Hello,

Our research group studies how to build landing pads on other planets from local rock. We need a rover with a robotic arm that carries basalt pavers over rough lava ground and lays them. We will build three a year for our own field trials, and we change experiments often.

The pavers interlock at 300 mm pitch. The upper half is 290 mm square and 20 mm thick. The lower half is also 20 mm thick, set back under the edges, with a tongue reaching 45 mm out in front. They weigh 8 kg; allow 10 kg in the gripper. The rover carries two at a time, and its deck must take 1000 N. It sets them on the ground beside it, centres up to 1.1 m from its centreline, within 5 mm, one every three minutes. The bed may be 3 degrees out of level with the rover's tracks, fore and aft.

It must drive at 0.8 m/s, climb 15 degrees fully loaded, and cross 180 mm rocks with all wheels on the ground. A day's work is 4 hours per charge; our chargers are 48 V. Expect abrasive dust and some rain. Our cameras need a view from at least 1.2 m up, from more than one fore-and-aft position.

For our trailer: at most 2.0 m long, 1.8 m wide, 2.0 m high and 500 kg, arm folded, without pavers.

Our instrument plates bolt down with M10 screws at 100 mm pitch, in two rows 678 mm apart. Tools use the ISO 9409-1-50-4-M6 flange.

People work close by. Stop buttons to ISO 13850 must be in reach at front and rear, and losing the radio must stop it too. It must then stay put on the slope and not drop its paver.

We can spend about 80,000 dollars on each, with parts and shop time. We have a general prototype shop with welding, machining, sheet metal work and printing. Local firms do casting, moulding, gear cutting, grinding, coating and circuit boards.

Regards,
The field robotics group

# The design

**1. Loads that the ground and the paver set**

I plan for 414 kg, plus 1000 N on the deck: 5.06 kN in all.

- Climbing 15 degrees with a rolling resistance of 0.15 takes 5.06 × (0.259 + 0.145) = 2.04 kN. On 305 mm wheels that is 312 N m a side.
- Turning on the spot with friction of 0.7 takes 0.7 × 5.06 × 0.4285 / 1.32 = 1.15 kN, or 351 N m a side. Rolling resistance adds 116, which brings it just under the drive's 470 peak: for short times only, and not shown, since the friction is a guess.
- The arm at full stretch holds 10 kg at 1.7 m. With my estimates for tool, forearm and upper arm, the shoulder sees (10 × 1.7 + 8 × 1.6 + 8 × 1.2 + 13 × 0.6) × 9.81 = 463 N m.

**2. Four wheels on rocks, without springs**

Springs would keep the wheels down, but 100 mm of sag gives only 22 kN m/rad in roll. A 10 kg paver held 1.28 m out adds 126 N m, which would tilt the rover by 0.33 degrees and sink the paver by 7 mm. It must land within 5 mm. A rigid frame lifts a wheel on the first rock.

So each side's two wheels sit on a rocker, and a differential at the rear makes the rockers tilt oppositely. A 180 mm rock under one wheel tilts each by about 6 degrees; they have 16. Polyurethane buffers end the travel. With the deck fully loaded, a rocker standing on one wheel presses its buffer with 2.53 × 428.5 / 147 = 7.4 kN; the buffer is rated 15 kN.

**3. A deck that trims to the bed**

A five-axis arm working sideways can't tilt a paver fore and aft. A sixth arm axis would add weight at the worst place. Instead, the differential is two wings on one pin, joined by a linear actuator. Moving it ±40 mm turns both rockers alike and pitches the deck by 3.8 degrees one way and 4.3 the other. Its screw locks itself.

**4. One drive for each side**

When one wheel hangs, the other must deliver the whole side's torque. Four wheel motors would each need that size, so two motors with chains cost half as many drives. Skid steering saves four steering axes.

- A 1.5 kW motor, a 57:1 cycloidal reducer and 13 to 21 teeth give 92:1: 325 N m rated, 470 peak, 0.96 m/s.
- At peak, one chain pulls 470 / 0.0639 = 7.4 kN, about a quarter of a 12B-1 chain's breaking load.
- The motor stands out between the tyres, inside their width.
- The chains run in oil in a closed case, away from the dust. Eccentric axle cartridges tension them from outside.
- The 8 N m spring brake holds 737 N m a side; the slope asks for 200.

The wheels stand 300 mm outboard of the pivot bearings' middle. A side's 2.53 kN makes 760 N m. With the load itself, the outer of two tapered bearings, 83 mm apart, carries 760 / 83 + 2.53 / 2 = 10.4 kN. Both beams are bored in line for the bearings' sleeves after welding.

**5. An open frame round the batteries**

Two 90 × 190 × 6 aluminium box beams and a rear cross beam form a U. The depth gives room for the 120 mm pivot seat, with 15 mm above it and 55 below. Rails on top carry the M10 rows. Batteries hang low in the bay, electronics above them, pavers in front, with the arm just behind.

Lead batteries give 48 V and 3.6 kWh. Lithium would be lighter, but the mass limit leaves 86 kg, so the cheaper pack wins. At 70% discharge, four hours allow 630 W on average.

The 12.7 mm deck has windows under the pavers. Behind them 453 mm remain, less the 76 mm hole under the arm's base. Half the arm's moment goes to each rail, so with the deck load this section sees (232 + 170) N m / 10,100 mm³ = 40 MPa.

**6. An arm that holds without power**

A horizontal-link arm would need a lift of over half a metre, from deck to ground. Vertical links of 770 and 735 mm do it with rotary joints only. With the upper arm about level and the forearm 51.5 degrees down, the paver's centre lies 1.28 m out.

Strain-wave gears would be lighter, but dear at this torque, and need a brake to hold. Worm gears with 3 to 5 degrees of lead hold at rest, and the motors' brakes keep them from creeping when shaken.

| Joint | Needs | Rated |
|---|---|---|
| Shoulder | 463 N m | 500 |
| Elbow | 190 N m | 215 |
| Wrist | 18 N m for the load, plus the tool | 30 |
| Base, full stretch on a 15 degree slope | 125 N m | 120, peak 190: for short times only |
| Tool roll | inertia and friction | 15 |

The shoulder's 200 W motor through 3000:1 gives 1910 N m before losses, so 26% efficiency is enough. The elbow needs 34%. The shoulder's wheel takes 463 / 0.063 = 7.3 kN on its teeth. With a form factor of 0.39 that is 7300 / (30 × 3.15 × 0.39), about 200 MPa, hence aluminium bronze.

Base and shoulder share one housing design so far, which saves programming and fixtures; the shoulder's larger worm set will end that. Each of the four worm joints has a crossed roller bearing and an encoder on its output. Links are 60 × 2 aluminium tubes, bonded and cross-screwed. At the shoulder fitting's mouth the bending stress is about 80 MPa.

**7. Pins that fit the paver joint**

Suction would be simpler, but rough, porous stone leaks. Two jaws close along the diagonal instead, each with two 6 mm pins that fit the 10 mm joint. At 400 N a jaw each pin presses with 283 N. With friction of 0.2 the four hold 226 N, against 98 N. The lead screws lock. Low bars under the pavers' overhang keep them on the deck.

**8. Cameras, cables and stopping**

A tube gantry carries the cameras. Telescopic stays hold it upright, or leaning 16 or 31 degrees.

The arm's looms loop on a tray under the deck; a retractor takes up the slack as the base slews ±150 degrees. A slip ring feeds the gripper.

Three latching buttons, the radio relay and a computer watchdog act on a safety relay. It opens two contactors and cuts the 24 V that holds every brake off.

**Making, at three a year**

- No moulds or dies: tooling would never pay back.
- Flat pieces are laser cut, and folded where they need stiffness. Bends need generous radii.
- Housings and rocker cases are milled from solid. The rocker cases' mounting threads end blind, to keep the oil in.
- Shafts, hubs and sleeves are turned; splines and gears are hobbed.
- The frame is TIG welded, then bored and coated.
- Bought: motors, reducers, worm sets, bearings, chains, wheels, rod ends, actuator, electronics.

**Assembly and service**

1. Weld, bore and coat the frame; fit the pivot sleeves.
2. Build the rockers on the bench, hang them and set their bearings.
3. Fit wings, links and actuator.
4. Fit batteries, gantry, enclosure and wheels.
5. Fit the deck with its base joint, then the arm outwards.
6. Close the battery circuit last, at the rear poles.

The enclosure's lid stands on its rear edge for wiring and fuses. The gripper comes off whole. A hexagon key winds base, shoulder and elbow by hand.

**Check against the brief**

- Length 1.67 m of 2.0, width 1.58 m of 1.8, height 1.81 m of 2.0: met.
- Mass 414 kg of 500, estimated: met.
- Two pavers; deck 1000 N: met by calculation, 40 MPa where 6061-T6 yields at about 240.
- Laying at 1.1 m: met, 1.28 m.
- 10 kg in the gripper: not shown. On level ground the shoulder has 463 of 500 N m, but on estimated masses: the arm's parts must be weighed and the sum redone; to be tested.
- Within 5 mm: to be tested. Worm backlash of 3 minutes is about 1.2 mm at the paver from the shoulder alone, and the tyres give a little under the arm.
- Three minutes a paver: about 70 s of motion; to be tested with the cameras.
- 3 degrees of bed: met, 3.8 at the worse end.
- 0.8 m/s: met, 0.96.
- 15 degrees loaded: not shown, 312 of 325 N m on a guessed rolling resistance. This and turning must be measured on your ground; if they ask for more, a larger reduction can use the spare speed.
- 180 mm rocks: the travel is enough, 12 of 16 degrees even with rocks under two opposite corners, as long as the trim stands in the middle, and the clearance is 220 mm; the climb itself is to be tested.
- Four hours: not met if it drives without a break, since 0.8 m/s on the level takes 0.15 × 5.06 × 0.8 = 0.61 kW before losses. The day's share of driving must be worked out, and the pack enlarged if need be; then to be tested.
- 48 V and tool flange: met, four 12 V batteries in series and four M6 on a 50 mm circle.
- Plate rows: met in pitch and spacing, but with the paver deck fitted only two places a side stay free. The enclosure stands between them, so a plate across both rows needs the deck off, and with it the arm and the front stop button: must you carry instruments and pavers together? Before release that button must move to the front end of a side beam, on a lead of its own, so that it also works without the deck.
- Camera height of 1.2 m: met, 1.44 m upright and 1.31 m at full lean. Fore-and-aft positions: met, two with the arm on, 0.24 m apart.
- Dust and rain: worm joints, rocker cases and main enclosure are sealed, but the tool's roll gears and jaws aren't, and the front box breathes through a fan filter and open slots; to be tested. Before release the slots and the loom hole in the same wall need a filter mat too, the tool flange and jaws felt wipers, and the four screw holes in the gripper's cover rubber plugs; whether the servo drives then stay cool enough has to be tested as well.
- Stopping and holding: to be tested. The stop buttons are too low: 0.44 m at the front, 0.57 and 0.59 m at the rear, where ISO 13850 advises at least 0.6. Before release they need posts.
- Price: not costed; parts and shop time must be added up against your 80,000 dollars. Two drives, lead batteries, worm gears and no tooling serve it.

One weak spot I don't accept: the worm teeth of shoulder and elbow are heavily loaded, and if they shear, no brake keeps the arm and its paver from falling on whoever stands below. Before release the shoulder needs a module 4 worm set with a 40 mm face, in a larger and heavier housing: 463 / 0.08 / (40 × 4 × 0.39) = 93 MPa. Its axis must rise by about 20 mm, since the wheel's radius gains 17 and the present housing clears the turret foot by only 1. The elbow's teeth see 190 / 0.05 / (25 × 2.5 × 0.39) = 156 MPa, about where their phosphor bronze yields; that wheel must be aluminium bronze too, which yields at about 250, and whether the elbow still reaches its 34% efficiency has to be tested. None of the changes that I ask for before release is in the model yet: it still has the smaller shoulder worm set and housing, the phosphor bronze elbow wheel and the front stop button on the deck, and it lacks the added filter mat, wipers, plugs, button posts, stay switch and the diamond pins' retaining compound.

Weak spots still open: the 31 degree lean is only for work without the arm, which would meet the dome camera; a switch on the stays must block the arm there. The diamond pins at turret and gripper have a light 0.02 mm press fit; a loose one can move 0.3 or 0.7 mm before its blind hole stops it, so their shanks need retaining compound.

design.py (build123d, millimetres) builds the pieces and their assembly, and ends with product, the parts list, where each made piece names the folder of its shop programs. Its other words: bodies: what moves as one, the first standing still; joins: how the copies of a body hold; joints: a tree, each at 0 in the pose drawn; stops: copies that meet at the end of a range; loops: pins that close a linkage; couples: gears, screws, belts and cables; rolls: how it runs on the floor; cables: drawn only; order: each copy with the way it comes from, and how far; show: about six seconds of the product at work; along: threaded on before the wire is fixed; carries: the load of its use; yearly: how many are made in a year; spec: the ratings, loads, sizes and flows of such a product; drives: what moves each axis; tools: tool points with their payload; tolerances: datums, sizes and fits that matter, by piece. Part 1 of 6:

FILE: design.py
"""A skid-steer rover on two rockers, with a camera gantry and a five-axis arm that lays pavers."""

import math
from functools import cache
from types import SimpleNamespace

from build123d import *


# ---------------------------------------------------------------- stock and threads
SHEET_2 = 2.28
SHEET_3 = 3.04
SHEET_5 = 4.76
PLATE_6 = 6.35
PLATE_8 = 7.94
PLATE_13 = 12.7
PLATE_16 = 15.88
PITCH = {2.5: 0.45, 3: 0.5, 4: 0.7, 5: 0.8, 6: 1, 8: 1.25, 10: 1.5, 12: 1.75, 16: 1.5, 20: 1.5, 24: 1.5}
CLEAR = {2.5: 2.9, 3: 3.4, 4: 4.5, 5: 5.5, 6: 6.6, 8: 9, 10: 11, 12: 12.5}
CAP_HEAD = {2.5: 4.5, 3: 5.5, 4: 7, 5: 8.5, 6: 10, 8: 13, 10: 16, 12: 18}
BUTTON_HEAD = {3: 5.7, 4: 7.6, 5: 9.5, 6: 10.5, 8: 14, 10: 17.5}
HEXAGON = {6: (10, 4, 5.2), 8: (13, 5.3, 6.8), 12: (18, 7.5, 10.8), 16: (24, 10, 14.8)}  # across flats, bolt head, nut
WASHERS = {8: (8.4, 16, 1.6), 10: (10.5, 20, 2), 12: (13, 24, 2.5)}  # bore, outside, thickness
# bore, inner ring, outside, width
BEARINGS = {"7000": (10, 15.1, 26, 8), "30203": (17, 26, 40, 13.25), "32005": (25, 33, 47, 15), "6003": (17, 24, 35, 10),
            "6205": (25, 35, 52, 15), "6006": (30, 42, 55, 13), "6207": (35, 46, 72, 17), "32914": (70, 82, 100, 20)}
KEYWAYS = {3: (1.8, 1.4), 5: (3, 2.3)}  # ISO 773, by the key's width: the depth in the shaft and in the hub
O_RING, O_RING_RECESS = 2, (2.7, 1.5)  # its cord, and the width and depth of its recess at a bore's mouth
SLIP = 0.02  # off a shaft or spigot that is pushed home by hand
HUB_PRESS, CUP_PRESS = 0.01, 0.05  # an inner ring on a fine-turned k6 journal, and a tapered bearing's cup in aluminium
END_FLOAT = 0.2  # between a ball bearing's outer ring and the shoulder that doesn't locate it
BALL_PRESS = 0.006  # a ground k5 journal in a ball bearing
RING_PLAY = 0.1  # round a bearing or a cover that is bolted down
DOWEL_FIT = 0.02  # a dowel's hole is reamed so much under where it is pressed in, and so much over where it slides
DIAMOND_LAND, DIAMOND_UNDER = 1.5, 0.02  # a diamond pin's head: the width of its two lands, and how much it is under size
DIAMOND_ROOM = 0.3  # over its tip: it is shut in between its own shoulder and the floor of a blind hole
SEAT_RELIEF = 0.3  # under a spigot's end, so that only its shoulder bears

# ---------------------------------------------------------------- wheels
TYRE_R = 305
TYRE_W = 262
TYRE_WIDEST_R = 190
RIB_H = 12
RIBS = 27
# 8 inch rim
RIM_D = 203
RIM_W = 204
RIM_LIP_D = 244
RIM_DISC_T = 4
HALF_BASE, HALF_TRACK = 428.5, 660  # the wheelbase leaves 1.3 of slack in a new chain of 64 links
# 5 x 114.3 wheel hub
STUD_CIRCLE = 114.3
STUDS = 5
HUB_PILOT_D = 70
HUB_D = 140
HUB_T = 12

# ---------------------------------------------------------------- frame
BEAM_W = 90
BEAM_H = 190
BEAM_WALL = 6
BEAM_CORNER = 3
BAY_X = 320
BEAM_Z = 315
BEAM_FRONT = -710
BEAM_REAR = 525
BEAM_X = BAY_X + BEAM_W / 2
BEAM_TOP = BEAM_Z + BEAM_H
CROSS_Y = BEAM_REAR - BEAM_W / 2
CAP_T = 4
RAIL_X = 339
RAIL_W = 26
RAIL_FRONT = -700
RAIL_REAR = 395
RAIL_PITCH = 100
RAIL_TOP, RAIL_OUT = BEAM_TOP + PLATE_13, RAIL_X + RAIL_W / 2
RAIL_HOLES = range(-650, RAIL_REAR, RAIL_PITCH)
LUG_W = 56
LUG_RISE = 24
TOW_X = 285
TOW_EYE = (75, -10)
TOW_ROOT = 60
NAME_PLATE = (165, 60)
NAME_PLATE_SCREWS = (153, 48)
NAME_PLATE_AT, REAR_PLATE_AT = (-615, 445), (185, 352)
OVAL, OVAL_AT, OVAL_SLOPE = (85, 32), (207, 442), -38
BEAM_SCREW_AT = (-690, 337)
HATCH, HATCH_SCREWS, HATCH_Z, HATCH_HOLE = (90, 50), (74, 34), 474, 30

# ---------------------------------------------------------------- rocker
PIVOT_Z, ROCK = 430, 16
SLEEVE_D = 120
SLEEVE_X = 308
SLEEVE_L = 103
SLEEVE_FLANGE_D = 150
SLEEVE_CIRCLE = 135
PIVOT_FLANGE_D = 130
PIVOT_FLANGE_T = 12
PIVOT_CIRCLE = 104
SLEEVE_BORE = 92
SLEEVE_SEAT = BEARINGS["32914"][2] - CUP_PRESS
CARTRIDGE_BORE = 65
COVER_X = 424
CASE_T = 87
CASE_FLOOR = 20  # at the pads for the cartridges and the drive: their screws end in blind holes, and the oil stays in
CASE_PAD = 11
CASE_R = 85
CASE_WALL = 11
CASE_CROWN = 21  # the wall above the pivot
END_SCREW_ANGLE = 20  # the cover's upper screw at each end stays under the gantry's foot, with the buffer squeezed too
CASE_X = COVER_X + PLATE_13 + CASE_T  # the pads' face: the zero of all that is bolted to it
AXLES = [(s * HALF_BASE, TYRE_R - PIVOT_Z) for s in (-1, 1)]
# Each axle lies off the centre of its cartridge's pilot. Turned up and outward, a bolt hole at a time, the cartridge moves the axle
# by twice the throw and takes up 23 of chain: 2% of wear.
THROW = 6
PILOTS = [(x + math.copysign(THROW, x), y) for x, y in AXLES]
# ISO 606 12B-1
CHAIN_PITCH = 19.05
ROLLER_D = 12.07
LINK_H = 16.1
CHAIN_INSIDE = 11.7
CHAIN_W = 22.7
TOOTH_W = 11
SMALL_TEETH = 13
LARGE_TEETH = 21
CHAIN_ROWS = 28  # each chain has over 5 of room on its inboard side, for a connecting link that stands out 4.6 at most
TOOTH_IN = 9
SPROCKET_L = CHAIN_ROWS + 2 * TOOTH_IN
SPROCKET_Z = -25.5
AXLE_D = 35
# full-depth involute spline, cut with a gear hob: 20 MPa on its flanks when one wheel takes a side's peak torque
SPLINE_MODULE, SPLINE_TEETH, SPLINE_ANGLE, SPLINE_SHIFT, SPLINE_PLAY = 1, 32, 25, 0.4, 0.06
SPLINE_TIP = SPLINE_MODULE * (SPLINE_TEETH + 2 + 2 * SPLINE_SHIFT)
SPLINE_ROOT, SPLINE_BORE = SPLINE_TIP - 4.5 * SPLINE_MODULE, SPLINE_TIP - 4 * SPLINE_MODULE
NECK_D, NECK_L, NECK_R = 30, 8, 0.8  # where the hob runs out
AXLE_SPAN = 128
AXLE_FLANGE_Z = 139
SEAL_LAND_D = 45
CARTRIDGE_PILOT_D = 92
CARTRIDGE_FLANGE_D = 142
CARTRIDGE_FLANGE_T = 14
CARTRIDGE_CIRCLE = 114
CARTRIDGE_HOLES = 24
WASHER_D = 44
WASHER_T = 5
OIL_PLUGS = [(-105, -72), (105, -72), (0, -184)]  # two to fill by and to feel each chain's slack through, one to drain
BREATHER_AT = (-88, 10)
# a flat cycloidal reducer of size 140: 65 long from its output flange, and a motor flange
REDUCER_RATIO = 57
REDUCER_D = 140
MOTOR_FLANGE_T = 12
REDUCER_L = 65 + MOTOR_FLANGE_T - CASE_FLOOR
REDUCER_PILOT_D = 100
REDUCER_CIRCLE, REDUCER_SCREWS, REDUCER_SINK = 127, 12, 8.5
OUTPUT_D, OUTPUT_PILOT_D, OUTPUT_CIRCLE, OUTPUT_DOWEL = 84, 24, 44, (8, 20)
MOTOR_D = 122
MOTOR_L = 112
MOTOR_BOLTS = 104
MOTOR_SHAFT_D = 14
MOTOR_PAD = (52, 63)  # the flat along its top: width, and height above the axis
MOTOR_SOCKET_Z = 32
SOCKET_THREAD = (27, 1, 10)  # the drives' power sockets: diameter, pitch, length
PLUG_RISE, PLUG_TAIL = 24, 40
CAN_L = 92
CAN_WALL = 3
CAN_TURN = 45  # its two screws look up between the tyres, and the brake's release screw down
BRAKE_L = 45
RELEASE_Z, RELEASE_HOLE, RELEASE_L, RELEASE_IN = 28, 11, 30, 12
BRAKE_D = 106
CONTROLLER_Y = -120
CONTROLLER_D = 92
CONTROLLER_BOLTS = (100, 48)
CONTROLLER_FOOT = 6
CONTROLLER_SOCKETS = (38, REDUCER_L + MOTOR_SOCKET_Z)  # supply, motor
GUARD_AT = (42, -168)
GUARD_D = 16
GUARD_L = 234
STOP_PIN_X = 100
STOP_PIN_D = 25
STOP_PIN_SEAT = 4
PIN_RING, PIN_GROOVE = 2.5, (3.3, 2)  # the O-ring on a stop pin: its cord, and its groove in the cover: width, and depth from the pin
BUFFER_D, BUFFER_H = 70, 20
SHOE_RISE, SHOE_DROP, SHOE_BORE = 16, 20, STOP_PIN_D + 0.1
STOP_PIN_L = round(CASE_X - CASE_FLOOR + STOP_PIN_SEAT - BEAM_X + BUFFER_D / 2)
STOP_PIN_Y = (BEAM_Z - BUFFER_H - SHOE_RISE - PIVOT_Z - STOP_PIN_X * math.sin(math.radians(ROCK))) / math.cos(math.radians(ROCK))
BUFFER_Y = round(STOP_PIN_X * math.cos(math.radians(ROCK)) - STOP_PIN_Y * math.sin(math.radians(ROCK)))

# ---------------------------------------------------------------- differential
WING_Z = 415
BOSS_D = 50
BOSS_Y = 428
BOSS_L = 100
WING_PIN_D = 35
WING_SHANK_D = 25
BUSH_D = 50
BUSH_BARREL = 48
BUSH_FLANGE = (78, 8)
BUSH_CIRCLE = 65
BUSH_L = 50
NIPPLE_Z = 39
WING_Y = BOSS_Y + BOSS_L + BUSH_L  # where the two bushes meet
WING_TIP, WING_EYE = (465, 115), (245, 228)
WING_OUTLINE = [(-52, -18), (5, -52), (300, 105), (480, 88), (496, 120), (415, 250), (220, 252), (185, 135), (-25, 45)]
WING_WINDOWS = [[(252, 208), (345, 212), (228, 145)], [(325, 138), (440, 130), (392, 205)]]
BALL_W = 16
WIDE_BALL = (28, 18, 36)  # the ball, its necks, and the width over them
LINK_TILT = 24  # what the links' rod ends allow; a rocker on its squeezed buffer asks for 21
LOW_WASHERS, TIP_WASHERS = 1, 2  # under a link's balls; the second at the tip keeps the leaning link's lock nut off the wing
LINK_STANDOFF, TIP_STANDOFF = (WIDE_BALL[2] / 2 + count * WASHERS[12][2] for count in (LOW_WASHERS, TIP_WASHERS))
ROD_END_NECK = 28
ROD_END_L = 54
SPACER_L = 10
LINK_LOW_Z = 255
LINK_D = 20
LINK_X = COVER_X + PLATE_13 + LINK_STANDOFF
LINK_SKEW = TIP_STANDOFF - 1
LINK_SPAN = math.hypot(WING_TIP[0] - LINK_X, LINK_SKEW, WING_Z + WING_TIP[1] - LINK_LOW_Z)
THIN_NUT = 6
EYE_W = 24
EYE_D = 18
EYE_COLLAR = 10
TRIM = 40

# ---------------------------------------------------------------- batteries and electrics
TRAY_Z = 275
TRAY_Y = 248
TRAY_L = 346
TRAY_SIDE = 125
TRAY_LIP = 40
BATTERY = (260, 168, 208)
BATTERY_ROW = 84.5
CLEAT_W = 25
TERMINAL = (95, 55)
TIE_ROD_L = 225
BATTERY_X = (BATTERY[0] + CLEAT_W) / 2 + 1
POLE_H = 6
LUG_T = 2
POLE_D = 18
POLE_FUSE = (62, 26, 24)  # from its pole to its far end, across, high
LOOM_TRAY_Y = -470
LOOM_TRAY_Z = 335
LOOM_TRAY_L = 380
LOOMS = {90: 24, 118: 24, 140: 12, 156: 12}  # the radius of each loom's loop on the tray, and the loom's diameter
LOOP_X = 90
LOOM_CLAMP_X, LOOM_CLAMP_H = -70, 40
LOOM_CLAMP_SCREWS = [(LOOM_CLAMP_X, -171), (LOOM_CLAMP_X, -69)]
RETRACTOR_X, RETRACTOR_D = 283, 56
RETRACTOR_SCREWS = [(0, -18), (0, 18)]
CLEAT_X = (-2 * BATTERY_X, 0, 2 * BATTERY_X)
BOX_W = 600
BOX_L = 300
BOX_H = 172
BOX_Y = 105
BOX_RIM = 22
GASKET_T, GASKET_SQUEEZE = 2, 0.3
RIM_TOP = BOX_H - GASKET_T + GASKET_SQUEEZE
BOX_Z = RAIL_TOP + PLATE_6
BOX_BAR_Y, BOX_BAR_BOLT = (-50, 250), 45
BOX_BOLTS = [(x, y - BOX_Y) for x in (-250, 250) for y in (BOX_BAR_Y[0] + BOX_BAR_BOLT, BOX_BAR_Y[1] - BOX_BAR_BOLT)]
LID_SCREWS = [(i * (BOX_W - BOX_RIM) / 4, k * (BOX_L - BOX_RIM) / 2) for i in range(-2, 3) for k in (-1, 0, 1) if k or abs(i) == 2]
LID_PLUGS = [(x, 85) for x in (-250, -190, -130, -70, 0, 75, 150, 240)] + [(-200, -60), (170, -60)]  # the last takes the charger
PLUG_THREADS = {"Power connector": 24, "Connector": 20, "Coax connector": 16}
PLUG_KINDS = ["Power connector" if k in (0, 4, 6, 8, 9) else "Coax connector" if k == 3 else "Connector" for k in range(len(LID_PLUGS))]
SATELLITE_AT, RESET_AT, VENT_AT = (60, -20), (250, 10), (-90, -60)
SERVICE_LOOP = 48  # the radius of the turn of slack in each lead to the lid
BOX_INLETS, INLET_D = [(115, 96), (175, 96)], 16.2  # plus and minus, in the rear wall
LEAD_D = 8  # 25 mm2
GLAND_L, GLAND_THREAD = 25, 12
BOX_UNITS = {"Computer": ((-195, -40), (150, 110, 55)), "Ethernet switch": ((-45, -80), (100, 70, 30)),
             "Radio": ((-215, 55), (110, 70, 35)),
             "Tilt and position unit": ((-45, -5), (60, 50, 25)), "Converter 24 V": ((95, -75), (130, 75, 45)),
             "Converter 12 V": ((215, -68), (80, 60, 35)),
             "Converter 5 V": ((55, 5), (70, 45, 25)), "Contactor": ((240, 0), (70, 55, 70)), "Main fuse": ((150, 0), (80, 40, 35)),
             "Branch fuses": ((100, 60), (70, 40, 35)), "Second contactor": ((175, 102), (70, 50, 70)),
             "Safety relay": ((-117, 70), (66, 90, 45)), "Shunt regulator": ((245, 60), (60, 55, 35))}
STOP_BOARD = (120, 70)
STOP_BOARD_AT = (-10, 80)
STANDOFF_L = 10
STOP_BOARD_HOLES = [(x, y) for x in (-55, 55) for y in (-30, 30)]
STOP_PLUGS = [(20, -27), (38, -27), (-38, -27), (-20, -27)]  # 12 V, safety relay, radio stop, heartbeat
BOARD_T, EAR = 1.6, 42
REAR_DECK_Y = 353  # the rear batteries' poles and the pole fuse lie open in front of it
REAR_DECK_L = 84
STOP_AT = (237, -3)
ISOLATOR_AT = (-60, -3)
ISOLATOR_BACK = (44, 30)
CLIP_AT, CLIP_REACH, CLIP_T = (30, -34), 16, 1.5  # the plus lead's clip on the deck's front edge
REAR_STOP_X = -94
FRONT_STOP = (-810, 440)  # on the front box's left wall, for whoever loads the pavers

# ---------------------------------------------------------------- deck, front box and paver guides
DECK_TOP = RAIL_TOP + PLATE_13
NOSE_Y = -925
NOSE_W = 622
NOSE_Z = 324
NOSE_L = 230
DECK_REAR = -80
DECK_FRONT = NOSE_Y + SHEET_5
DECK_BOLTS = [(s * RAIL_X, y) for s in (-1, 1) for y in RAIL_HOLES[2:6]]
ANGLE = 30
ANGLE_T = 6
ANGLE_HOLE = 15
LONG_ANGLE_L = 550
CORNER_ANGLE_L = 166
CORNER_SCREW_Z = (354, 488)
TOP_SCREW_X = 146
LOW_SCREW_X = 103
ANGLE_SCREW_X = (-255, 0, 255)
FAN_AT = (-205, 418)
FAN_W = 120
FAN_BOLTS = 105
FILTER_W = 124
SERVO, SERVO_X = (130, 36, 85), range(-110, 260, 66)
# where the arm's cables pass
DECK_WAY = (-200, -360)
FEED_WAY, FEED_D = (-275, -400), 40
TUB_WAY = (-200, 120)
WAY_D = 78
GUIDE_H = 212
GUIDE_W = 165
REAR_GUIDE_H = 240
REAR_GUIDE_W = 120
GUIDE_FOOT = 38
GUIDE_HOLE = 24
GUIDE_PITCH = 58
GUIDE_R = 8
GUIDES = [((-168, -862), 0), ((168, -862), 0), ((-314, -625), -90)]
REAR_GUIDE = ((185, -420), 0)
PAVER = 290
PAVER_T = 40
PAVER_BASE = (123, 105)  # its lower half, from the middle to each side and to the back
PAVER_TAB = (220, 45)
PAVERS = [(203, -618), (-115, -618)]  # against the front guides, and 28 apart for the jaws' pins
STOP_BAR, STOP_BAR_PITCH, STOP_BAR_PLAY = (120, 16), 90, 2
STOP_BAR_OUT = STOP_BAR_PLAY + STOP_BAR[1] / 2
STOP_BARS = [((x, y + PAVER_BASE[1] + STOP_BAR_OUT), 0) for x, y in PAVERS] + [
    ((PAVERS[k][0] + s * (PAVER_BASE[0] + STOP_BAR_OUT), PAVERS[k][1]), 90) for k, s in ((0, 1), (0, -1), (1, 1))]

# ---------------------------------------------------------------- gantry
TUBE_D = 50
TUBE_WALL = 3
GANTRY_Y = 461
BAR_Z = 1510
BAR_L = 1490
POST_X = 385
POST_PIN_Z = 560
POST_FOOT = 25
FORK_T, FORK_PLAY = 9, 0.2
POST_COPE = 12
FOOT_BASE = 15
FOOT_BOLTS = [(x, y) for x in (-18, 18) for y in (-46, 46)]
BRACE, BRACE_W = 125, 42
STAY_TOP, STAY_FOOT = (GANTRY_Y - TUBE_D / 2 - LUG_RISE, 1326), (-55, BEAM_TOP + LUG_RISE)
STAY_L = math.dist(STAY_TOP, STAY_FOOT)
STAY_ROD_D = 20
STAY_ROD_L = 520
STAY_TUBE_D = 25.4
STAY_TUBE_WALL = 2.5
STAY_TUBE_L = 490
STAY_PLUG_HEAD = 6
STAY_COLLAR = (38, 22)
STAY_PIN = STAY_L - 2 * (ROD_END_NECK + THIN_NUT) - STAY_PLUG_HEAD - STAY_TUBE_L + STAY_COLLAR[1] / 2  # along the rod
STAY_STEP = 128
U_HALF, U_LEGS = 28, (40, 50)
VANE_X = -510
DOME_X = -15
SIDE_CAMERA_AT = (675, 1522)
PAD = (190, 90)
PAD_U_X = 62
PAD_SCREW = 34
SHELF = (450, 130)
SHELF_U_X = 125
SHELF_CAMERA = (38, 45)
SIDE_PLATE = (140, 160)
SIDE_U_X = 50
SIDE_SCREW = 38
ANTENNA_Z = 1392
ANTENNA_OUT = 50
ANTENNA_U = 48
POST_LOOM_D, POST_LOOM_ANGLE, TIE_Z = 14, -20, (930, 1080, 1230)

# ---------------------------------------------------------------- arm
BASE_Y = -190
YAW = -2.5
SHOULDER_OUT = 55
SHOULDER_Z = 750
SHOULDER_TILT = 22
# RISE: the tube beside the joint axis
UPPER_L = 770
UPPER_RISE = 46
FORE_L = 735
FORE_RISE = 85
FORE_SLOPE = 51.5
ARM_TUBE_D = 60
ARM_TUBE_WALL = 2
SOCKET = 50
TUBE_SCREWS, FITTING_SCREWS = (22, 42), (12, 32)  # from a socket's mouth: down through it, and across a fitting's
BOND = 0.1
SOCKET_D = ARM_TUBE_D + 0.4  # drawn tube to EN 754-7 is 0.2 over at most, which still leaves a bond line
FITTING_T = 14
FITTING_BLOCK = 70
COVER_T = 10
BEARING_SINK = 3
PILOT = 3
HUB_PILOT = 30
ENCODER = (40, 26)
ENCODER_HOLES = [(-16.5, 0), (16.5, 0)]
ENCODER_GAP = 3.5  # from the magnet to the board
ENCODER_BOSS = 1.5
ENCODER_LEAD, ENCODER_LEAD_D = (0, -20), 4
LEAD_HOLE = 12  # passes the board's plug
MAGNET = (6, 3)
NOSE_SEAL = (15, 26, 5)
SHIM_T = 1.5
PORT_D = 54
PORT_CAP_D = 72
PORT_CAP_T = 4
PORT_CIRCLE = 63
PORT_Z = -COVER_T - PILOT  # the end of the cover's outer spigot, and of the hub
BOARD_Z = PORT_Z - ENCODER_GAP - BOARD_T
CAP_Z = BOARD_Z - ENCODER_BOSS - PORT_CAP_T
ELBOW_FOLD = 104
# Worm joints: z is the output axis
# shrink: how much the hub's hexagon is over the wheel's; key: between gearhead and worm; crank: the hexagon socket in the worm's free end
BIG = SimpleNamespace(name="Large", module=3.15, teeth=40, worm_d=34, reach=80, depth=70, worm_z=-38, wall=20, chamber=135, face=30,
                      hub_l=32, ends=(-76, 76), bearing="32005", tail="6006", bronze="aluminium bronze",
                      outline=[(-76, -76, 45), (76, -76, 45), (76, 110, 2), (-76, 110, 2)], cover_m=5,
                      cover_holes=[(-38, -66), (38, -66), (-40, 103), (40, 103)],
                      ring=(57, 94, 140, 26), ring_m=8, circles=(70, 120), holes=6, seal=(85, 100, 9), carrier=(150, 13), seat=40,
                      dowel_l=24, flange=60, flange_m=5, flange_bolts=46, motor_d=52, shaft_d=14, tube=None, grams=(2400, 2200, 900),
                      shrink=0.06, key=(5, 5, 32), crank=8)
MID = SimpleNamespace(name="Elbow", module=2.5, teeth=40, worm_d=28, reach=64, depth=112, worm_z=-88, wall=18, chamber=108, face=25,
                      hub_l=27, ends=(100, -62), bearing="30203", tail="6205", bronze="phosphor bronze",
                      outline=[(-62, -62, 30), (42, -62, 20), (100, 25, 10), (100, 98, 2), (-62, 98, 8)], cover_m=5,
                      cover_holes=[(-45, -45), (42, -45), (-52, 36), (85, 30)],
                      ring=(40, 76, 112, 22), ring_m=6, circles=(56, 97), holes=6, seal=(68, 80, 8), carrier=(124, 11), seat=30,
                      dowel_l=20, flange=46, flange_m=4, flange_bolts=36, motor_d=42, shaft_d=10, tube=(64, -34), grams=(1400, 1150, 550),
                      shrink=0.05, key=(3, 3, 28), crank=6)
SMALL = SimpleNamespace(name="Wrist", module=1.25, teeth=50, worm_d=21.5, reach=42, depth=104, worm_z=-83, wall=18, chamber=80, face=14,
                        hub_l=21, ends=(-100, 50), bearing="7000", tail="6003", bronze="phosphor bronze",
                        outline=[(-100, -6, 6), (-38, -50, 20), (50, -50, 30), (50, 64, 4), (-100, 64, 2)], cover_m=4,
                        cover_holes=[(-36, -34), (34, -34), (43, 20), (-88, 12)],
                        ring=(35, 66, 95, 15), ring_m=4, circles=(45, 83), holes=8, seal=(55, 68, 8), carrier=(103, 9), seat=20,
                        dowel_l=16, flange=36, flange_m=3, flange_bolts=28, motor_d=32, shaft_d=6, tube=(30, -34), grams=(620, 280, 210),
                        shrink=0.04, key=None, crank=None)
for size in (BIG, MID, SMALL):
    size.ring_top = size.ring[3] - BEARING_SINK
    size.link_z = size.ring_top + size.carrier[1] + 1
    size.hub_end = size.worm_z - size.hub_l / 2
    size.tail_top = size.hub_end - SHIM_T
    size.tail_end = size.tail_top - BEARINGS[size.tail][3]
    size.nose = PORT_Z - size.depth
KEY_START = 4.5  # from the gearhead's face
FLAT_SHAFT_L = 25
CRANK_PLUG = 16
# the large joints stand on their covers: four M8 screws hold them, and two dowels take the torque
MOUNT_BOLTS = [(-57, -55), (57, -55), (-63, 42), (63, 42)]
MOUNT_DOWELS, MOUNT_DOWEL, DOWEL_DEPTH = [(-66, -38), (66, -38)], (8, 32), 10
DOWEL_POSITION = 0.025  # of the second dowel's hole from the first: each pair is reamed on the mill in one set-up
TURRET_T = 16
CHEEK_Y = 46
CHEEK_BOLTS = (-30, 3, 36, 69)
CHEEK_DOWELS, CHEEK_DOWEL = (-13.5, 52.5), (6, 24)  # a round dowel stands at the first place, a diamond pin at the second
CHEEK_PIN = SimpleNamespace(d=8, length=10, shank_d=CHEEK_DOWEL[0], shank=9)
TURRET_PLUG = (-85, -12)
TURRET_Z = DECK_TOP + COVER_T + BIG.depth + BIG.link_z
HORN_Y = 92
HORN_L = 250
HORN_WALL = 2
HORN_U_X = (-105, -165)
UPPER_SOCKET, FORE_SOCKET = 150, 115  # the fittings' mouths, from their joint axes

# ---------------------------------------------------------------- tool
# from the wrist's output face
ROLL_AT = (-42, -49)
PLATE_DROP = 100
TOOL_T = 22
GEAR_ROOM = 15
BRACKET_T = 12
TOOL_OUTLINE = [(-95, -147), (48, -157), (131, -46), (105, 70), (-80, 70), (-134, -40)]
TOOL_SCREWS = [(-88, -134), (42, -143), (118, -44), (96, 22), (-60, 60), (-121, -38)]
BRACKET_BOLTS = (-66, 70, 92)
BRACKET_DOWELS, BRACKET_DOWEL = (-30, 45), (4, 16)
ROLL_MODULE = 2
ROLL_TEETH = 62
PINION_TEETH = 18
PINION_ANGLE = -50
GEAR_T = 11
GEAR_Z = -20
PINION_R = ROLL_MODULE * (ROLL_TEETH + PINION_TEETH) / 2
PINION_AT = (PINION_R * math.cos(math.radians(PINION_ANGLE)), PINION_R * math.sin(math.radians(PINION_ANGLE)))
ROLL_RING = (20, 42, 70, 12)
ROLL_CIRCLES = (28, 57)
ROLL_SINK = 2
ROLL_TOP = ROLL_RING[3] - ROLL_SINK
ROLL_BORE = 12.5
PLUG_ROOM, PLUG_ROOM_Z = 21, -6  # in the gear and the gripper's roof, for the grip motor's plug and a coil of slack
RING_CAP_T = 9
SLIP_RING, SLIP_RING_FLANGE, SLIP_RING_CIRCLE, SLIP_RING_ROTOR = (12.4, 20), (24, 2), 18, (5, 9)
TOWER_D = 68
TOWER_H = 78
TOWER_CIRCLE = 56
TOWER_PILOT = 42
HOME_AT, HOME_L = (-50, 0), 30
PINION_BEARING = "6003"
CROSS_PIN = (3, 16)
CROSS_PIN_Z = 62
ACCESS_D = 7
# ISO 9409-1-50-4-M6
FLANGE_Z = -29
FLANGE_D = 63
FLANGE_CIRCLE = 50
FLANGE_RECESS = (31.5, 6)
FLANGE_PIN = SimpleNamespace(d=6, length=7, shank_d=4, shank=5)
GRIP_SPIGOT = 4
EYE_AT = (-38, -99)
MAST_AT = (-62, -42)
MAST_H = 165
MAST_EYE, MAST_EYE_D = (-50, MAST_H - 14), 14
JAW_ANGLE = PINION_ANGLE + 17.5 * 360 / ROLL_TEETH  # a gap of the gear faces the pinion
GRIP_HALF = 135
GRIP_W = 66
GRIP_H = 31
GRIP_ROOF = 5
SCREW_Z = -18
JAW_IN = 62
JAW_OUT = 190
JAW_W = 40
JAW_HEAD = (36, 48)
JAW_TRAVEL = 15
JAW_PLAY = 0.2
NUT_X = 80
LEAD = 2
SCREW_HUB = 27  # the outer face of a lead screw's hub
THRUST_BEARING = (10, 18, 5.5)
THRUST_PLATE, THRUST_SEAT = (44, 7.5), 2
THRUST_WALL = SCREW_HUB + THRUST_BEARING[2] - THRUST_SEAT + THRUST_PLATE[1]
TIP = (30, 46, 28)
TIP_PIN = (15, 16)
TIP_SCREW = 7
GRIP_SCREWS = [(x, y) for x in (-122, -40, 40, 122) for y in (-28.5, 28.5)]

SUB = Mode.SUBTRACT
UP = (0, 0, 1)
DOWN = (0, 0, -1)
ON_FLOOR = (Align.CENTER, Align.CENTER, Align.MIN)


# ================================================================ features
def spots(side, level, points):
    """Places on the face that looks along `side`; points are (y, z), (x, z) or (x, y)."""
    axis = "XYZ".index(side[1])
    normal = [int(side[0] + "1") * (k == axis) for k in range(3)]
    along = (0, 1, 0) if axis == 0 else (1, 0, 0)
    return [Location(Plane((*p[:axis], level, *p[axis:]), along, normal)) for p in points]


def polar(r, angle, at=(0, 0)):
    return at[0] + r * math.cos(math.radians(angle)), at[1] + r * math.sin(math.radians(angle))


def circle_of(d, count, start=0, at=(0, 0)):
    return [polar(d / 2, start + 360 * k / count, at) for k in range(count)]


def square_of(w, h=None, at=(0, 0)):
    return [(at[0] + s * w / 2, at[1] + t * (h or w) / 2) for s in (-1, 1) for t in (-1, 1)]


def drill(places, d, depth, lead_in=0):
    with Locations(*places):
        Cylinder(d / 2, depth, align=(Align.CENTER, Align.CENTER, Align.MAX), mode=SUB)
        if lead_in:
            Cone(d / 2 - lead_in, d / 2 + lead_in, 2 * lead_in, align=(Align.CENTER, Align.CENTER, Align.MAX), mode=SUB)


def drill_blind(places, d, depth):
    """Ends in the drill's point."""
    drill(places, d, depth)
    with Locations(*(p * Pos(0, 0, -depth) for p in places)):
        Cone(0, d / 2, 0.3 * d, align=(Align.CENTER, Align.CENTER, Align.MAX), mode=SUB)


def tap(places, m, depth):
    """A blind thread, and the core hole that runs on past it."""
    drill(places, m, depth)
    drill(places, round(m - PITCH[m] + 0.01, 1), depth + 2.5 * PITCH[m])


def counterbore(places, m, depth, head):
    drill(places, CLEAR[m], depth)
    drill(places, CAP_HEAD[m] + 1, head)


def block(x, y, z, radius=0, mode=Mode.ADD):
    outline = rounded([(x[0], y[0]), (x[1], y[0]), (x[1], y[1]), (x[0], y[1])], radius)
    prism(outline, *z, mode=mode)


def prism(outline, z0, z1, mode=Mode.ADD):
    extrude(outline.moved(Location((0, 0, z0))), z1 - z0, dir=UP, mode=mode)


def rod(d, z0, z1, at=(0, 0), mode=Mode.ADD):
    with Locations((*at, z0)):
        Cylinder(d / 2, z1 - z0, align=ON_FLOOR, mode=mode)


def rounded(corners, radius=0):
    """A face through corners (x, y) or (x, y, radius), each rounded."""
    ends = []
    for before, here, after in zip(corners[-1:] + corners[:-1], corners, corners[1:] + corners[:1]):
        p, r = Vector(*here[:2]), here[2] if len(here) > 2 else radius
        a, b = (Vector(*before[:2]) - p).normalized(), (Vector(*after[:2]) - p).normalized()
        half = math.acos(max(-1, min(1, a.dot(b)))) / 2
        ends.append((p + a * (r / math.tan(half)), p + (a + b).normalized() * (r / math.sin(half) - r), p + b * (r / math.tan(half)))
                    if r else (p,))
    edges = [Edge.make_three_point_arc(*e) for e in ends if len(e) == 3]
    edges += [Edge.make_line(e[-1], f[0]) for e, f in zip(ends, ends[1:] + ends[:1]) if (e[-1] - f[0]).length > 1e-6]
    return Face(Wire(edges))


def wrapped(circles):
    """A face stretched round circles (x, y, radius), given anticlockwise."""
    normals = [math.degrees(math.atan2(b[1] - a[1], b[0] - a[0]) - math.acos((a[2] - b[2]) / math.dist(a[:2], b[:2])))
               for a, b in zip(circles, circles[1:] + circles[:1])]
    edges = []
    for k, (a, b) in enumerate(zip(circles, circles[1:] + circles[:1])):
        start, sweep = normals[k - 1], (normals[k] - normals[k - 1]) % 360
        edges += [Edge.make_three_point_arc(*(polar(a[2], start + sweep * f, a) for f in (0, 0.5, 1))),
                  Edge.make_line(polar(a[2], normals[k], a), polar(b[2], normals[k], b))]
    return Face(Wire(edges))


def turned(outside, inside=(), edge=0.5):
    """Revolves steps (diameter, z from, z to), listed upward, about z; outside corners get a lead-in of `edge`."""
    bore = inside or [(0, outside[0][1], outside[-1][2])]
    corners = [Vector(d / 2, 0, z) for d, *zs in outside for z in zs] + [Vector(d / 2, 0, z) for d, *zs in bore[::-1] for z in zs[::-1]]
    points = []
    for a, p, b in zip(corners[-1:] + corners[:-1], corners, corners[1:] + corners[:1]):
        size = min(edge, (a - p).length / 2.5, (b - p).length / 2.5)
        cut = p.X > 0 and size > 0.1 and (p - a).cross(b - p).Y < 0
        points += [p + (a - p).normalized() * size, p + (b - p).normalized() * size] if cut else [p]
    revolve(Face(Wire.make_polygon(points)), Axis.Z)


def revolved(points, mode=Mode.ADD):
    """Revolves an outline of (radius, z) or (radius, z, corner radius) about z."""
    revolve(rounded(points).moved(Location(Plane.XZ)), Axis.Z, mode=mode)


def fold(edge, length, t, r, height, far_height=None):
    """A flange bent up through 90 degrees. `edge` lies on the underside where the bend starts, x along it, y outward.
    Gives the like place at the flange's end."""
    a, b, arc = -length / 2, length / 2, math.sqrt(0.5)
    section = Face(Wire([Edge.make_three_point_arc((a, 0, 0), (a, (r + t) * arc, (r + t) * (1 - arc)), (a, r + t, r + t)),
                         Edge.make_line((a, r + t, r + t), (a, r, r + t)),
                         Edge.make_three_point_arc((a, r, r + t), (a, r * arc, r + t - r * arc), (a, 0, t)),
                         Edge.make_line((a, 0, t), (a, 0, 0))]))
    flange = Face(Wire.make_polygon([(a, r, r + t), (b, r, r + t), (b, r, far_height or height), (a, r, height)]))
    add([Solid.extrude(section, (length, 0, 0)).moved(edge), Solid.extrude(flange, (0, t, 0)).moved(edge)])
    return edge * Location((0, r + t, height), (90, 0, 0))


def edge_at(x, y, facing, z=0):
    """The start of a bend whose flange stands on the side `facing` (degrees from +x)."""
    return Location((x, y, z), (0, 0, facing - 90))


def keyway(d, key, z):
    """A seat for a parallel key (ISO 773) in the +x side of a shaft."""
    w, h, length = key
    outline = rounded([(-w / 2, -length / 2), (w / 2, -length / 2), (w / 2, length / 2), (-w / 2, length / 2)], w / 2)
    extrude(outline.moved(spots("+X", d / 2 - KEYWAYS[w][0], [(0, z)])[0]), h, dir=(1, 0, 0), mode=SUB)


def keyed_bore(d, key, z0, z1):
    rod(d, z0, z1, mode=SUB)
    block((0, d / 2 + KEYWAYS[key[0]][1]), (-key[0] / 2, key[0] / 2), (z0, z1), mode=SUB)


def hexagon(across):
    return rounded(circle_of(across / math.cos(math.pi / 6), 6))


def flatted(d):
    """The section of a motor shaft with one flat, toward +x."""
    x = d / 2 - 1
    y = math.sqrt(d * d / 4 - x * x)
    return Face(Wire([Edge.make_three_point_arc((x, y), (-d / 2, 0), (x, -y)), Edge.make_line((x, -y), (x, y))]))


def involute(module, teeth, backlash=0.15, pressure_angle=20, shift=0, diameters=None):
    """A spur gear's outline, with a tooth on +x. A spline has its own `diameters` of root and tip."""
    pitch_r, pressure = module * teeth / 2, math.radians(pressure_angle)
    root_r, tip_r = (d / 2 for d in diameters or (module * (teeth - 2.5), module * (teeth + 2)))
    base_r, thickness = pitch_r * math.cos(pressure), module * (math.pi / 2 + 2 * shift * math.tan(pressure)) - backlash
    start = max(base_r, root_r)

    def half(r):
        angle = math.acos(min(1, base_r / r))
        return math.degrees(thickness / (2 * pitch_r) + math.tan(pressure) - pressure - math.tan(angle) + angle)

    radii, edges = [start + (tip_r - start) * f for f in (0, 0.15, 0.4, 0.7, 1)], []
    for k in range(teeth):
        mid = 360 * k / teeth
        for s in (-1, 1):
            edges.append(Edge.make_spline([Vector(polar(r, mid + s * half(r))) for r in radii]))
            if start > root_r:
                edges.append(Edge.make_line(polar(root_r, mid + s * half(start)), polar(start, mid + s * half(start))))
        edges.append(Edge.make_three_point_arc(*(polar(tip_r, mid + s * half(tip_r)) for s in (-1, 0, 1))))
        edges.append(Edge.make_three_point_arc(*(polar(root_r, a)
                for a in (mid + half(start), mid + 180 / teeth, mid + 360 / teeth - half(start)))))
    return Face(Wire(edges))


def spline(hub):
    """The axles' spline, or the bore of its hub. The play comes off the shaft."""
    diameters = (SPLINE_BORE, SPLINE_TIP + SPLINE_MODULE / 2) if hub else (SPLINE_ROOT, SPLINE_TIP)
    return involute(SPLINE_MODULE, SPLINE_TEETH, 0 if hub else SPLINE_PLAY, SPLINE_ANGLE, SPLINE_SHIFT, diameters)


def notched(outer_r, inner_r, count, share=0.5):
    """A disc with evenly spaced grooves: fins, flutes or the marks of teeth."""
    step = 360 / count
    return rounded([polar(r, step * (k + f)) for k in range(count) for r, f in ((outer_r, 0), (outer_r, share - 0.1), (inner_r, share),
            (inner_r, 0.9))])


# ================================================================ frame: welded, then powder coated
def box_section(length):
    """The beams' 90 x 190 section, along y from 0, standing on z = 0."""
    for inset, mode in ((0, Mode.ADD), (BEAM_WALL, SUB)):
        w = BEAM_W / 2 - inset
        section = rounded([(-w, inset), (w, inset), (w, BEAM_H - inset), (-w, BEAM_H - inset)], max(BEAM_CORNER - inset, 0))
        extrude(section.moved(Location(Plane.XZ)), length, dir=(0, 1, 0), mode=mode)


def beam_screws():
    """Those in a side beam's outer wall by size, at (y, z) of the rover."""
    return {3: square_of(*NAME_PLATE_SCREWS, NAME_PLATE_AT), 4: [OVAL_AT], 5: [BEAM_SCREW_AT]}


def side_beam(inside, outside):
    """The pivot sleeve's flange is screwed to the wall on the side `inside`. Its seat is bored once the frame is welded."""
    with BuildPart() as part:
        box_section(BEAM_REAR - BEAM_FRONT)
        pivot = (-BEAM_FRONT, PIVOT_Z - BEAM_Z)
        drill(spots("+X", BEAM_W / 2, [pivot]), SLEEVE_D, BEAM_W)
        drill(spots(inside, int(inside[0] + "1") * BEAM_W / 2, circle_of(SLEEVE_CIRCLE, 6, 0, pivot)), 6, BEAM_WALL)
        drill(spots("+Z", BEAM_H, [(x, GANTRY_Y - BEAM_FRONT + y) for x, y in FOOT_BOLTS]), CLEAR[8], BEAM_WALL)
        drill(spots("-Z", 0, [(0, s * BUFFER_Y - BEAM_FRONT) for s in (-1, 1)]), 10, BEAM_WALL)
        for m, points in beam_screws().items():
            drill(spots(outside, int(outside[0] + "1") * BEAM_W / 2, [(y - BEAM_FRONT, z - BEAM_Z) for y, z in points]), m, BEAM_WALL)
    return part.part


def make_side_beam():
    return side_beam("-X", "+X")


def make_left_side_beam():
    return side_beam("+X", "-X")


def make_cross_beam():
    with BuildPart() as part:
        box_section(2 * BAY_X)
        drill(spots("+X", BEAM_W / 2, [(BAY_X, WING_Z - BEAM_Z)]), BOSS_D + 0.3, BEAM_W)
        drill(spots("+Z", BEAM_H, [(0, BAY_X + REAR_STOP_X + s * EAR) for s in (-1, 1)]), 5, BEAM_WALL)
        for d, points in ((3, square_of(*NAME_PLATE_SCREWS, REAR_PLATE_AT)), (6, square_of(*HATCH_SCREWS, (0, HATCH_Z))),
                          (HATCH_HOLE, [(0, HATCH_Z)])):
            drill(spots("-X", -BEAM_W / 2, [(BAY_X + x, z - BEAM_Z) for x, z in points]), d, BEAM_WALL)
    return part.part


def make_payload_rail():
    with BuildPart() as part:
        block((-RAIL_W / 2, RAIL_W / 2), (RAIL_FRONT, RAIL_REAR), (0, PLATE_13), 3)
        drill(spots("+Z", PLATE_13, [(0, y) for y in RAIL_HOLES]), 10, PLATE_13)
        drill(spots("+Z", PLATE_13, [(0, y + k * RAIL_PITCH / 4) for y in RAIL_HOLES[:-1] for k in (1, 2, 3)]), 9, PLATE_13)
    return part.part


def make_pivot_sleeve():  # a cartridge that is bonded and screwed into the welded frame
    width, flange = BEARINGS["32914"][3], BAY_X - SLEEVE_X
    with BuildPart() as part:
        turned([(SLEEVE_FLANGE_D, 0, flange), (SLEEVE_D - BOND, flange, SLEEVE_L)],
               [(SLEEVE_SEAT, 0, width), (SLEEVE_BORE, width, SLEEVE_L - width), (SLEEVE_SEAT, SLEEVE_L - width, SLEEVE_L)], 1)
        drill(spots("+Z", flange, circle_of(SLEEVE_CIRCLE, 6)), CLEAR[6], flange)
    return part.part


def make_wing_boss():
    with BuildPart() as part:
        turned([(BOSS_D, 0, BOSS_L)], [(WING_SHANK_D, 0, BOSS_L)])
    return part.part


def make_lug():
    with BuildPart() as part:
        prism(rounded([(-LUG_W / 2, 0, 0), (LUG_W / 2, 0, 0), (14, LUG_RISE + 17, 15), (-14, LUG_RISE + 17, 15)]), -PLATE_8 / 2,
              PLATE_8 / 2)
        drill(spots("+Z", PLATE_8 / 2, [(0, LUG_RISE)]), CLEAR[12], PLATE_8)
    return part.part


def make_tow_lug():
    x, y = TOW_EYE
    with BuildPart() as part:
        prism(rounded([(0, 0, 0), (x + 20, y - 26, 18), (x + 20, y + 14, 18), (0, TOW_ROOT, 0)]), -PLATE_13 / 2, PLATE_13 / 2)
        drill(spots("+Z", PLATE_13 / 2, [TOW_EYE]), CLEAR[12], PLATE_13)
    return part.part


def make_beam_cap():
    w, h = BEAM_W / 2, BEAM_H / 2
    inset = BEAM_WALL + 0.1
    with BuildPart() as part:
        block((-w, w), (-h, h), (-CAP_T, 0), BEAM_CORNER)
        block((inset - w, w - inset), (inset - h, h - inset), (0, 6), 4)
        block((12 - w, w - 12), (12 - h, h - 12), (0, 6), 10, SUB)
    return part.part


def screwed_plate(size, radius, m, screws):
    with BuildPart() as part:
        with BuildSketch():
            RectangleRounded(*size, radius)
        extrude(amount=SHEET_2)
        drill(spots("+Z", SHEET_2, square_of(*screws)), CLEAR[m], SHEET_2)
    return part.part


def make_name_plate():
    return screwed_plate(NAME_PLATE, 5, 3, NAME_PLATE_SCREWS)


def make_rear_hatch():
    return screwed_plate(HATCH, 6, 6, HATCH_SCREWS)


def make_oval_plate():
    with BuildPart() as part:
        with BuildSketch():
            SlotOverall(*OVAL)
        extrude(amount=SHEET_2)
        drill(spots("+Z", SHEET_2, [(0, 0)]), CLEAR[4], SHEET_2)
    return part.part


def make_nut_plate():
    with BuildPart() as part:
        with BuildSketch():
            RectangleRounded(62, 112, 6)
        extrude(amount=PLATE_13)
        drill(spots("+Z", PLATE_13, FOOT_BOLTS), 8, PLATE_13)
    return part.part


def bay_tray(length, t, r, side, lip):
    """Spans the bay; its open corners drain it."""
    x, y = BAY_X - t - r, length / 2 - t - r
    block((-x, x), (-y, y), (0, t))
    for s in (-1, 1):
        fold(edge_at(s * x, 0, 90 - 90 * s), 2 * y - 6, t, r, side)
        fold(edge_at(0, s * y, 90 * s), 2 * x - 6, t, r, lip)


def make_battery_tray():
    with BuildPart() as part:
        bay_tray(TRAY_L, SHEET_3, 4, TRAY_SIDE, TRAY_LIP)
    return part.part


def make_loom_tray():  # the slack that the arm's cables need to slew lies on it
    with BuildPart() as part:
        bay_tray(LOOM_TRAY_L, SHEET_2, 3, 60, 25)
        drill(spots("+Z", SHEET_2, LOOM_CLAMP_SCREWS), CLEAR[6], SHEET_2)
        drill(spots("+Z", SHEET_2, [(RETRACTOR_X + x, y) for x, y in RETRACTOR_SCREWS]), CLEAR[5], SHEET_2)
    return part.part


def make_battery_cleat():
    with BuildPart() as part:
        with BuildSketch():
            RectangleRounded(CLEAT_W, TRAY_L - 40, 3)
        extrude(amount=PLATE_13)
        drill(spots("+Z", PLATE_13, [(0, s * BATTERY_ROW) for s in (-1, 1)]), 6, PLATE_13)
    return part.part


def make_battery_strap():
    with BuildPart() as part:
        with BuildSketch():
            RectangleRounded(2 * CLEAT_X[-1] + CLEAT_W, 40, 6)
        extrude(amount=PLATE_6)
        drill(spots("+Z", PLATE_6, [(x, 0) for x in CLEAT_X]), CLEAR[6], PLATE_6)
    return part.part


# ================================================================ rocker: z points outboard from the pads of the case
AXLE_FAR = (HALF_BASE + 2 * THROW, AXLES[1][1])  # where a worn chain has its axle
AXLE_HIGH = (AXLE_FAR[0], AXLE_FAR[1] + THROW)


def rocker_outline(r, crown):
    return wrapped([(-AXLE_HIGH[0], AXLE_HIGH[1], r), (-AXLE_FAR[0], AXLE_FAR[1], r), (*AXLE_FAR, r), (*AXLE_HIGH, r), (0, 0, crown)])

def rocker_screws():
    """The cover's screws by size: M8 in the thick wall above the pivot, M6 round the rest.
    There is none above the axles, where the cover swings past the gantry's feet."""
    r, normal = CASE_R - CASE_WALL / 2, 90 + math.degrees(math.atan2(AXLE_HIGH[1], AXLE_HIGH[0]))

    def on_top(out, shares):
        return [polar(out, normal, (AXLE_HIGH[0] * f, AXLE_HIGH[1] * f)) for f in shares]

    half = {8: on_top(CASE_R - 9, (0.06, 0.17, 0.28)),
            6: [*((x, AXLE_FAR[1] - r) for x in range(50, 450, 95)), polar(r, -30, AXLE_FAR), polar(r, END_SCREW_ANGLE, AXLE_HIGH),
                *on_top(r, (0.43, 0.57, 0.71, 0.85))]}
    return {m: [(s * x, y) for s in (-1, 1) for x, y in points] for m, points in half.items()}


def pitch_radius(teeth):
    return CHAIN_PITCH / 2 / math.sin(math.pi / teeth)


STOP_PINS = [(s * STOP_PIN_X, STOP_PIN_Y) for s in (-1, 1)]
GUARDS = [(s * GUARD_AT[0], GUARD_AT[1]) for s in (-1, 1)]
PILOT_BORES = [*((at, CARTRIDGE_PILOT_D) for at in PILOTS), ((0, 0), REDUCER_PILOT_D)]


def make_rocker_case():
    half = [(OIL_PLUGS[1][0], OIL_PLUGS[2][1], 22), (*OIL_PLUGS[1], 22), (-BREATHER_AT[0], BREATHER_AT[1], 20)]
    with BuildPart() as part:
        prism(rocker_outline(CASE_R, CASE_R), -CASE_T, -CASE_PAD)
        prism(wrapped([*half, (0, 0, REDUCER_D / 2 + 8), *((-x, y, r) for x, y, r in half[::-1])]), -CASE_PAD, 0)
        for at in PILOTS:
            rod(CARTRIDGE_FLANGE_D + 2 * THROW, -CASE_PAD, 0, at)
        prism(rocker_outline(CASE_R - CASE_WALL, CASE_R - CASE_CROWN), -CASE_T, -CASE_FLOOR, SUB)
        for at, d in PILOT_BORES:
            drill(spots("+Z", 0, [at]), d + 2 * O_RING_RECESS[0], O_RING_RECESS[1])
            drill(spots("+Z", -O_RING_RECESS[1], [at]), d, CASE_FLOOR, 0.5)
        tap(spots("+Z", 0, [p for at in PILOTS for p in circle_of(CARTRIDGE_CIRCLE, 6, 0, at)] + GUARDS), 8, 13)
        tap(spots("+Z", 0, circle_of(REDUCER_CIRCLE, REDUCER_SCREWS) + square_of(*CONTROLLER_BOLTS, (0, CONTROLLER_Y))), 6, 13)
        drill(spots("+Z", 0, STOP_PINS), CLEAR[8], CASE_FLOOR)
        drill(spots("-Z", -CASE_FLOOR, STOP_PINS), STOP_PIN_D + 0.2, STOP_PIN_SEAT)
        drill(spots("+Z", 0, OIL_PLUGS), 20, CASE_FLOOR)
        drill(spots("+Z", 0, [BREATHER_AT]), 16, CASE_FLOOR)
        for m, points in rocker_screws().items():
            tap(spots("-Z", -CASE_T, points), m, 2.5 * m)
    return part.part


def make_rocker_cover():
    eye = (WING_Y, LINK_LOW_Z - PIVOT_Z)
    with BuildPart() as part:
        prism(rocker_outline(CASE_R, CASE_R), 0, PLATE_13)
        prism(wrapped([(*AXLES[1], CASE_R - 20), (*eye, 20)]), 0, PLATE_13)
        for m, points in rocker_screws().items():
            drill(spots("+Z", PLATE_13, points), CLEAR[m], PLATE_13)
        drill(spots("+Z", PLATE_13, circle_of(PIVOT_CIRCLE, 8, 22.5)), CLEAR[8], PLATE_13)
        drill(spots("+Z", PLATE_13, STOP_PINS), STOP_PIN_D + 0.3, PLATE_13)
        drill(spots("+Z", (PLATE_13 + PIN_GROOVE[0]) / 2, STOP_PINS), STOP_PIN_D + 2 * PIN_GROOVE[1], PIN_GROOVE[0])
        drill(spots("+Z", PLATE_13, [eye]), CLEAR[12], PLATE_13)
        drill(spots("+Z", PLATE_13, [(0, 0)]), 60.3, PLATE_13)
    return part.part


PIVOT_SHOULDER = SLEEVE_X + SLEEVE_L - COVER_X
PIVOT_THREAD = (SLEEVE_X - COVER_X - 14, SLEEVE_X - COVER_X + 1)


def make_pivot_tube():  # it only rocks under a load that stands still, so both cones slide on and the locknut sets them
    d, shoulder, _, _ = BEARINGS["32914"]
    end = PIVOT_THREAD[0]
    with BuildPart() as part:
        turned([(d - SLIP, end, PIVOT_SHOULDER), (shoulder - 2, PIVOT_SHOULDER, -PIVOT_FLANGE_T), (PIVOT_FLANGE_D, -PIVOT_FLANGE_T, 0),
                (60, 0, 6)], [(54, end, -20), (0, -20, 6)], 1)
        drill(spots("+Z", 0, circle_of(PIVOT_CIRCLE, 8, 22.5)), 8, PIVOT_FLANGE_T)
    return part.part


def make_stop_pin():  # borne by the case's floor and by the cover, which it locates
    with BuildPart() as part:
        turned([(STOP_PIN_D, -STOP_PIN_L, 0)], edge=1)
        tap(spots("+Z", 0, [(0, 0)]), 8, 16)
        drill(spots("-Y", -STOP_PIN_D / 2, [(0, BUFFER_D / 2 - STOP_PIN_L)]), 6, STOP_PIN_D)
    return part.part


def make_stop_shoe():
    half = [(12, -SHOE_DROP, 6), (BUFFER_D / 2, SHOE_RISE - 8, 3), (BUFFER_D / 2, SHOE_RISE, 1)]
    with BuildPart() as part:
        prism(rounded(half + [(-x, y, r) for x, y, r in half[::-1]]), 0, BUFFER_D)
        drill(spots("+Z", BUFFER_D, [(0, 0)]), SHOE_BORE, BUFFER_D, 0.5)
        drill(spots("-Y", -SHOE_DROP, [(0, BUFFER_D / 2)]), CLEAR[6], SHOE_DROP)
    return part.part


BEARING_Z = (SPROCKET_Z, SPROCKET_Z + AXLE_SPAN)
AXLE_W = BEARINGS["6207"][3]
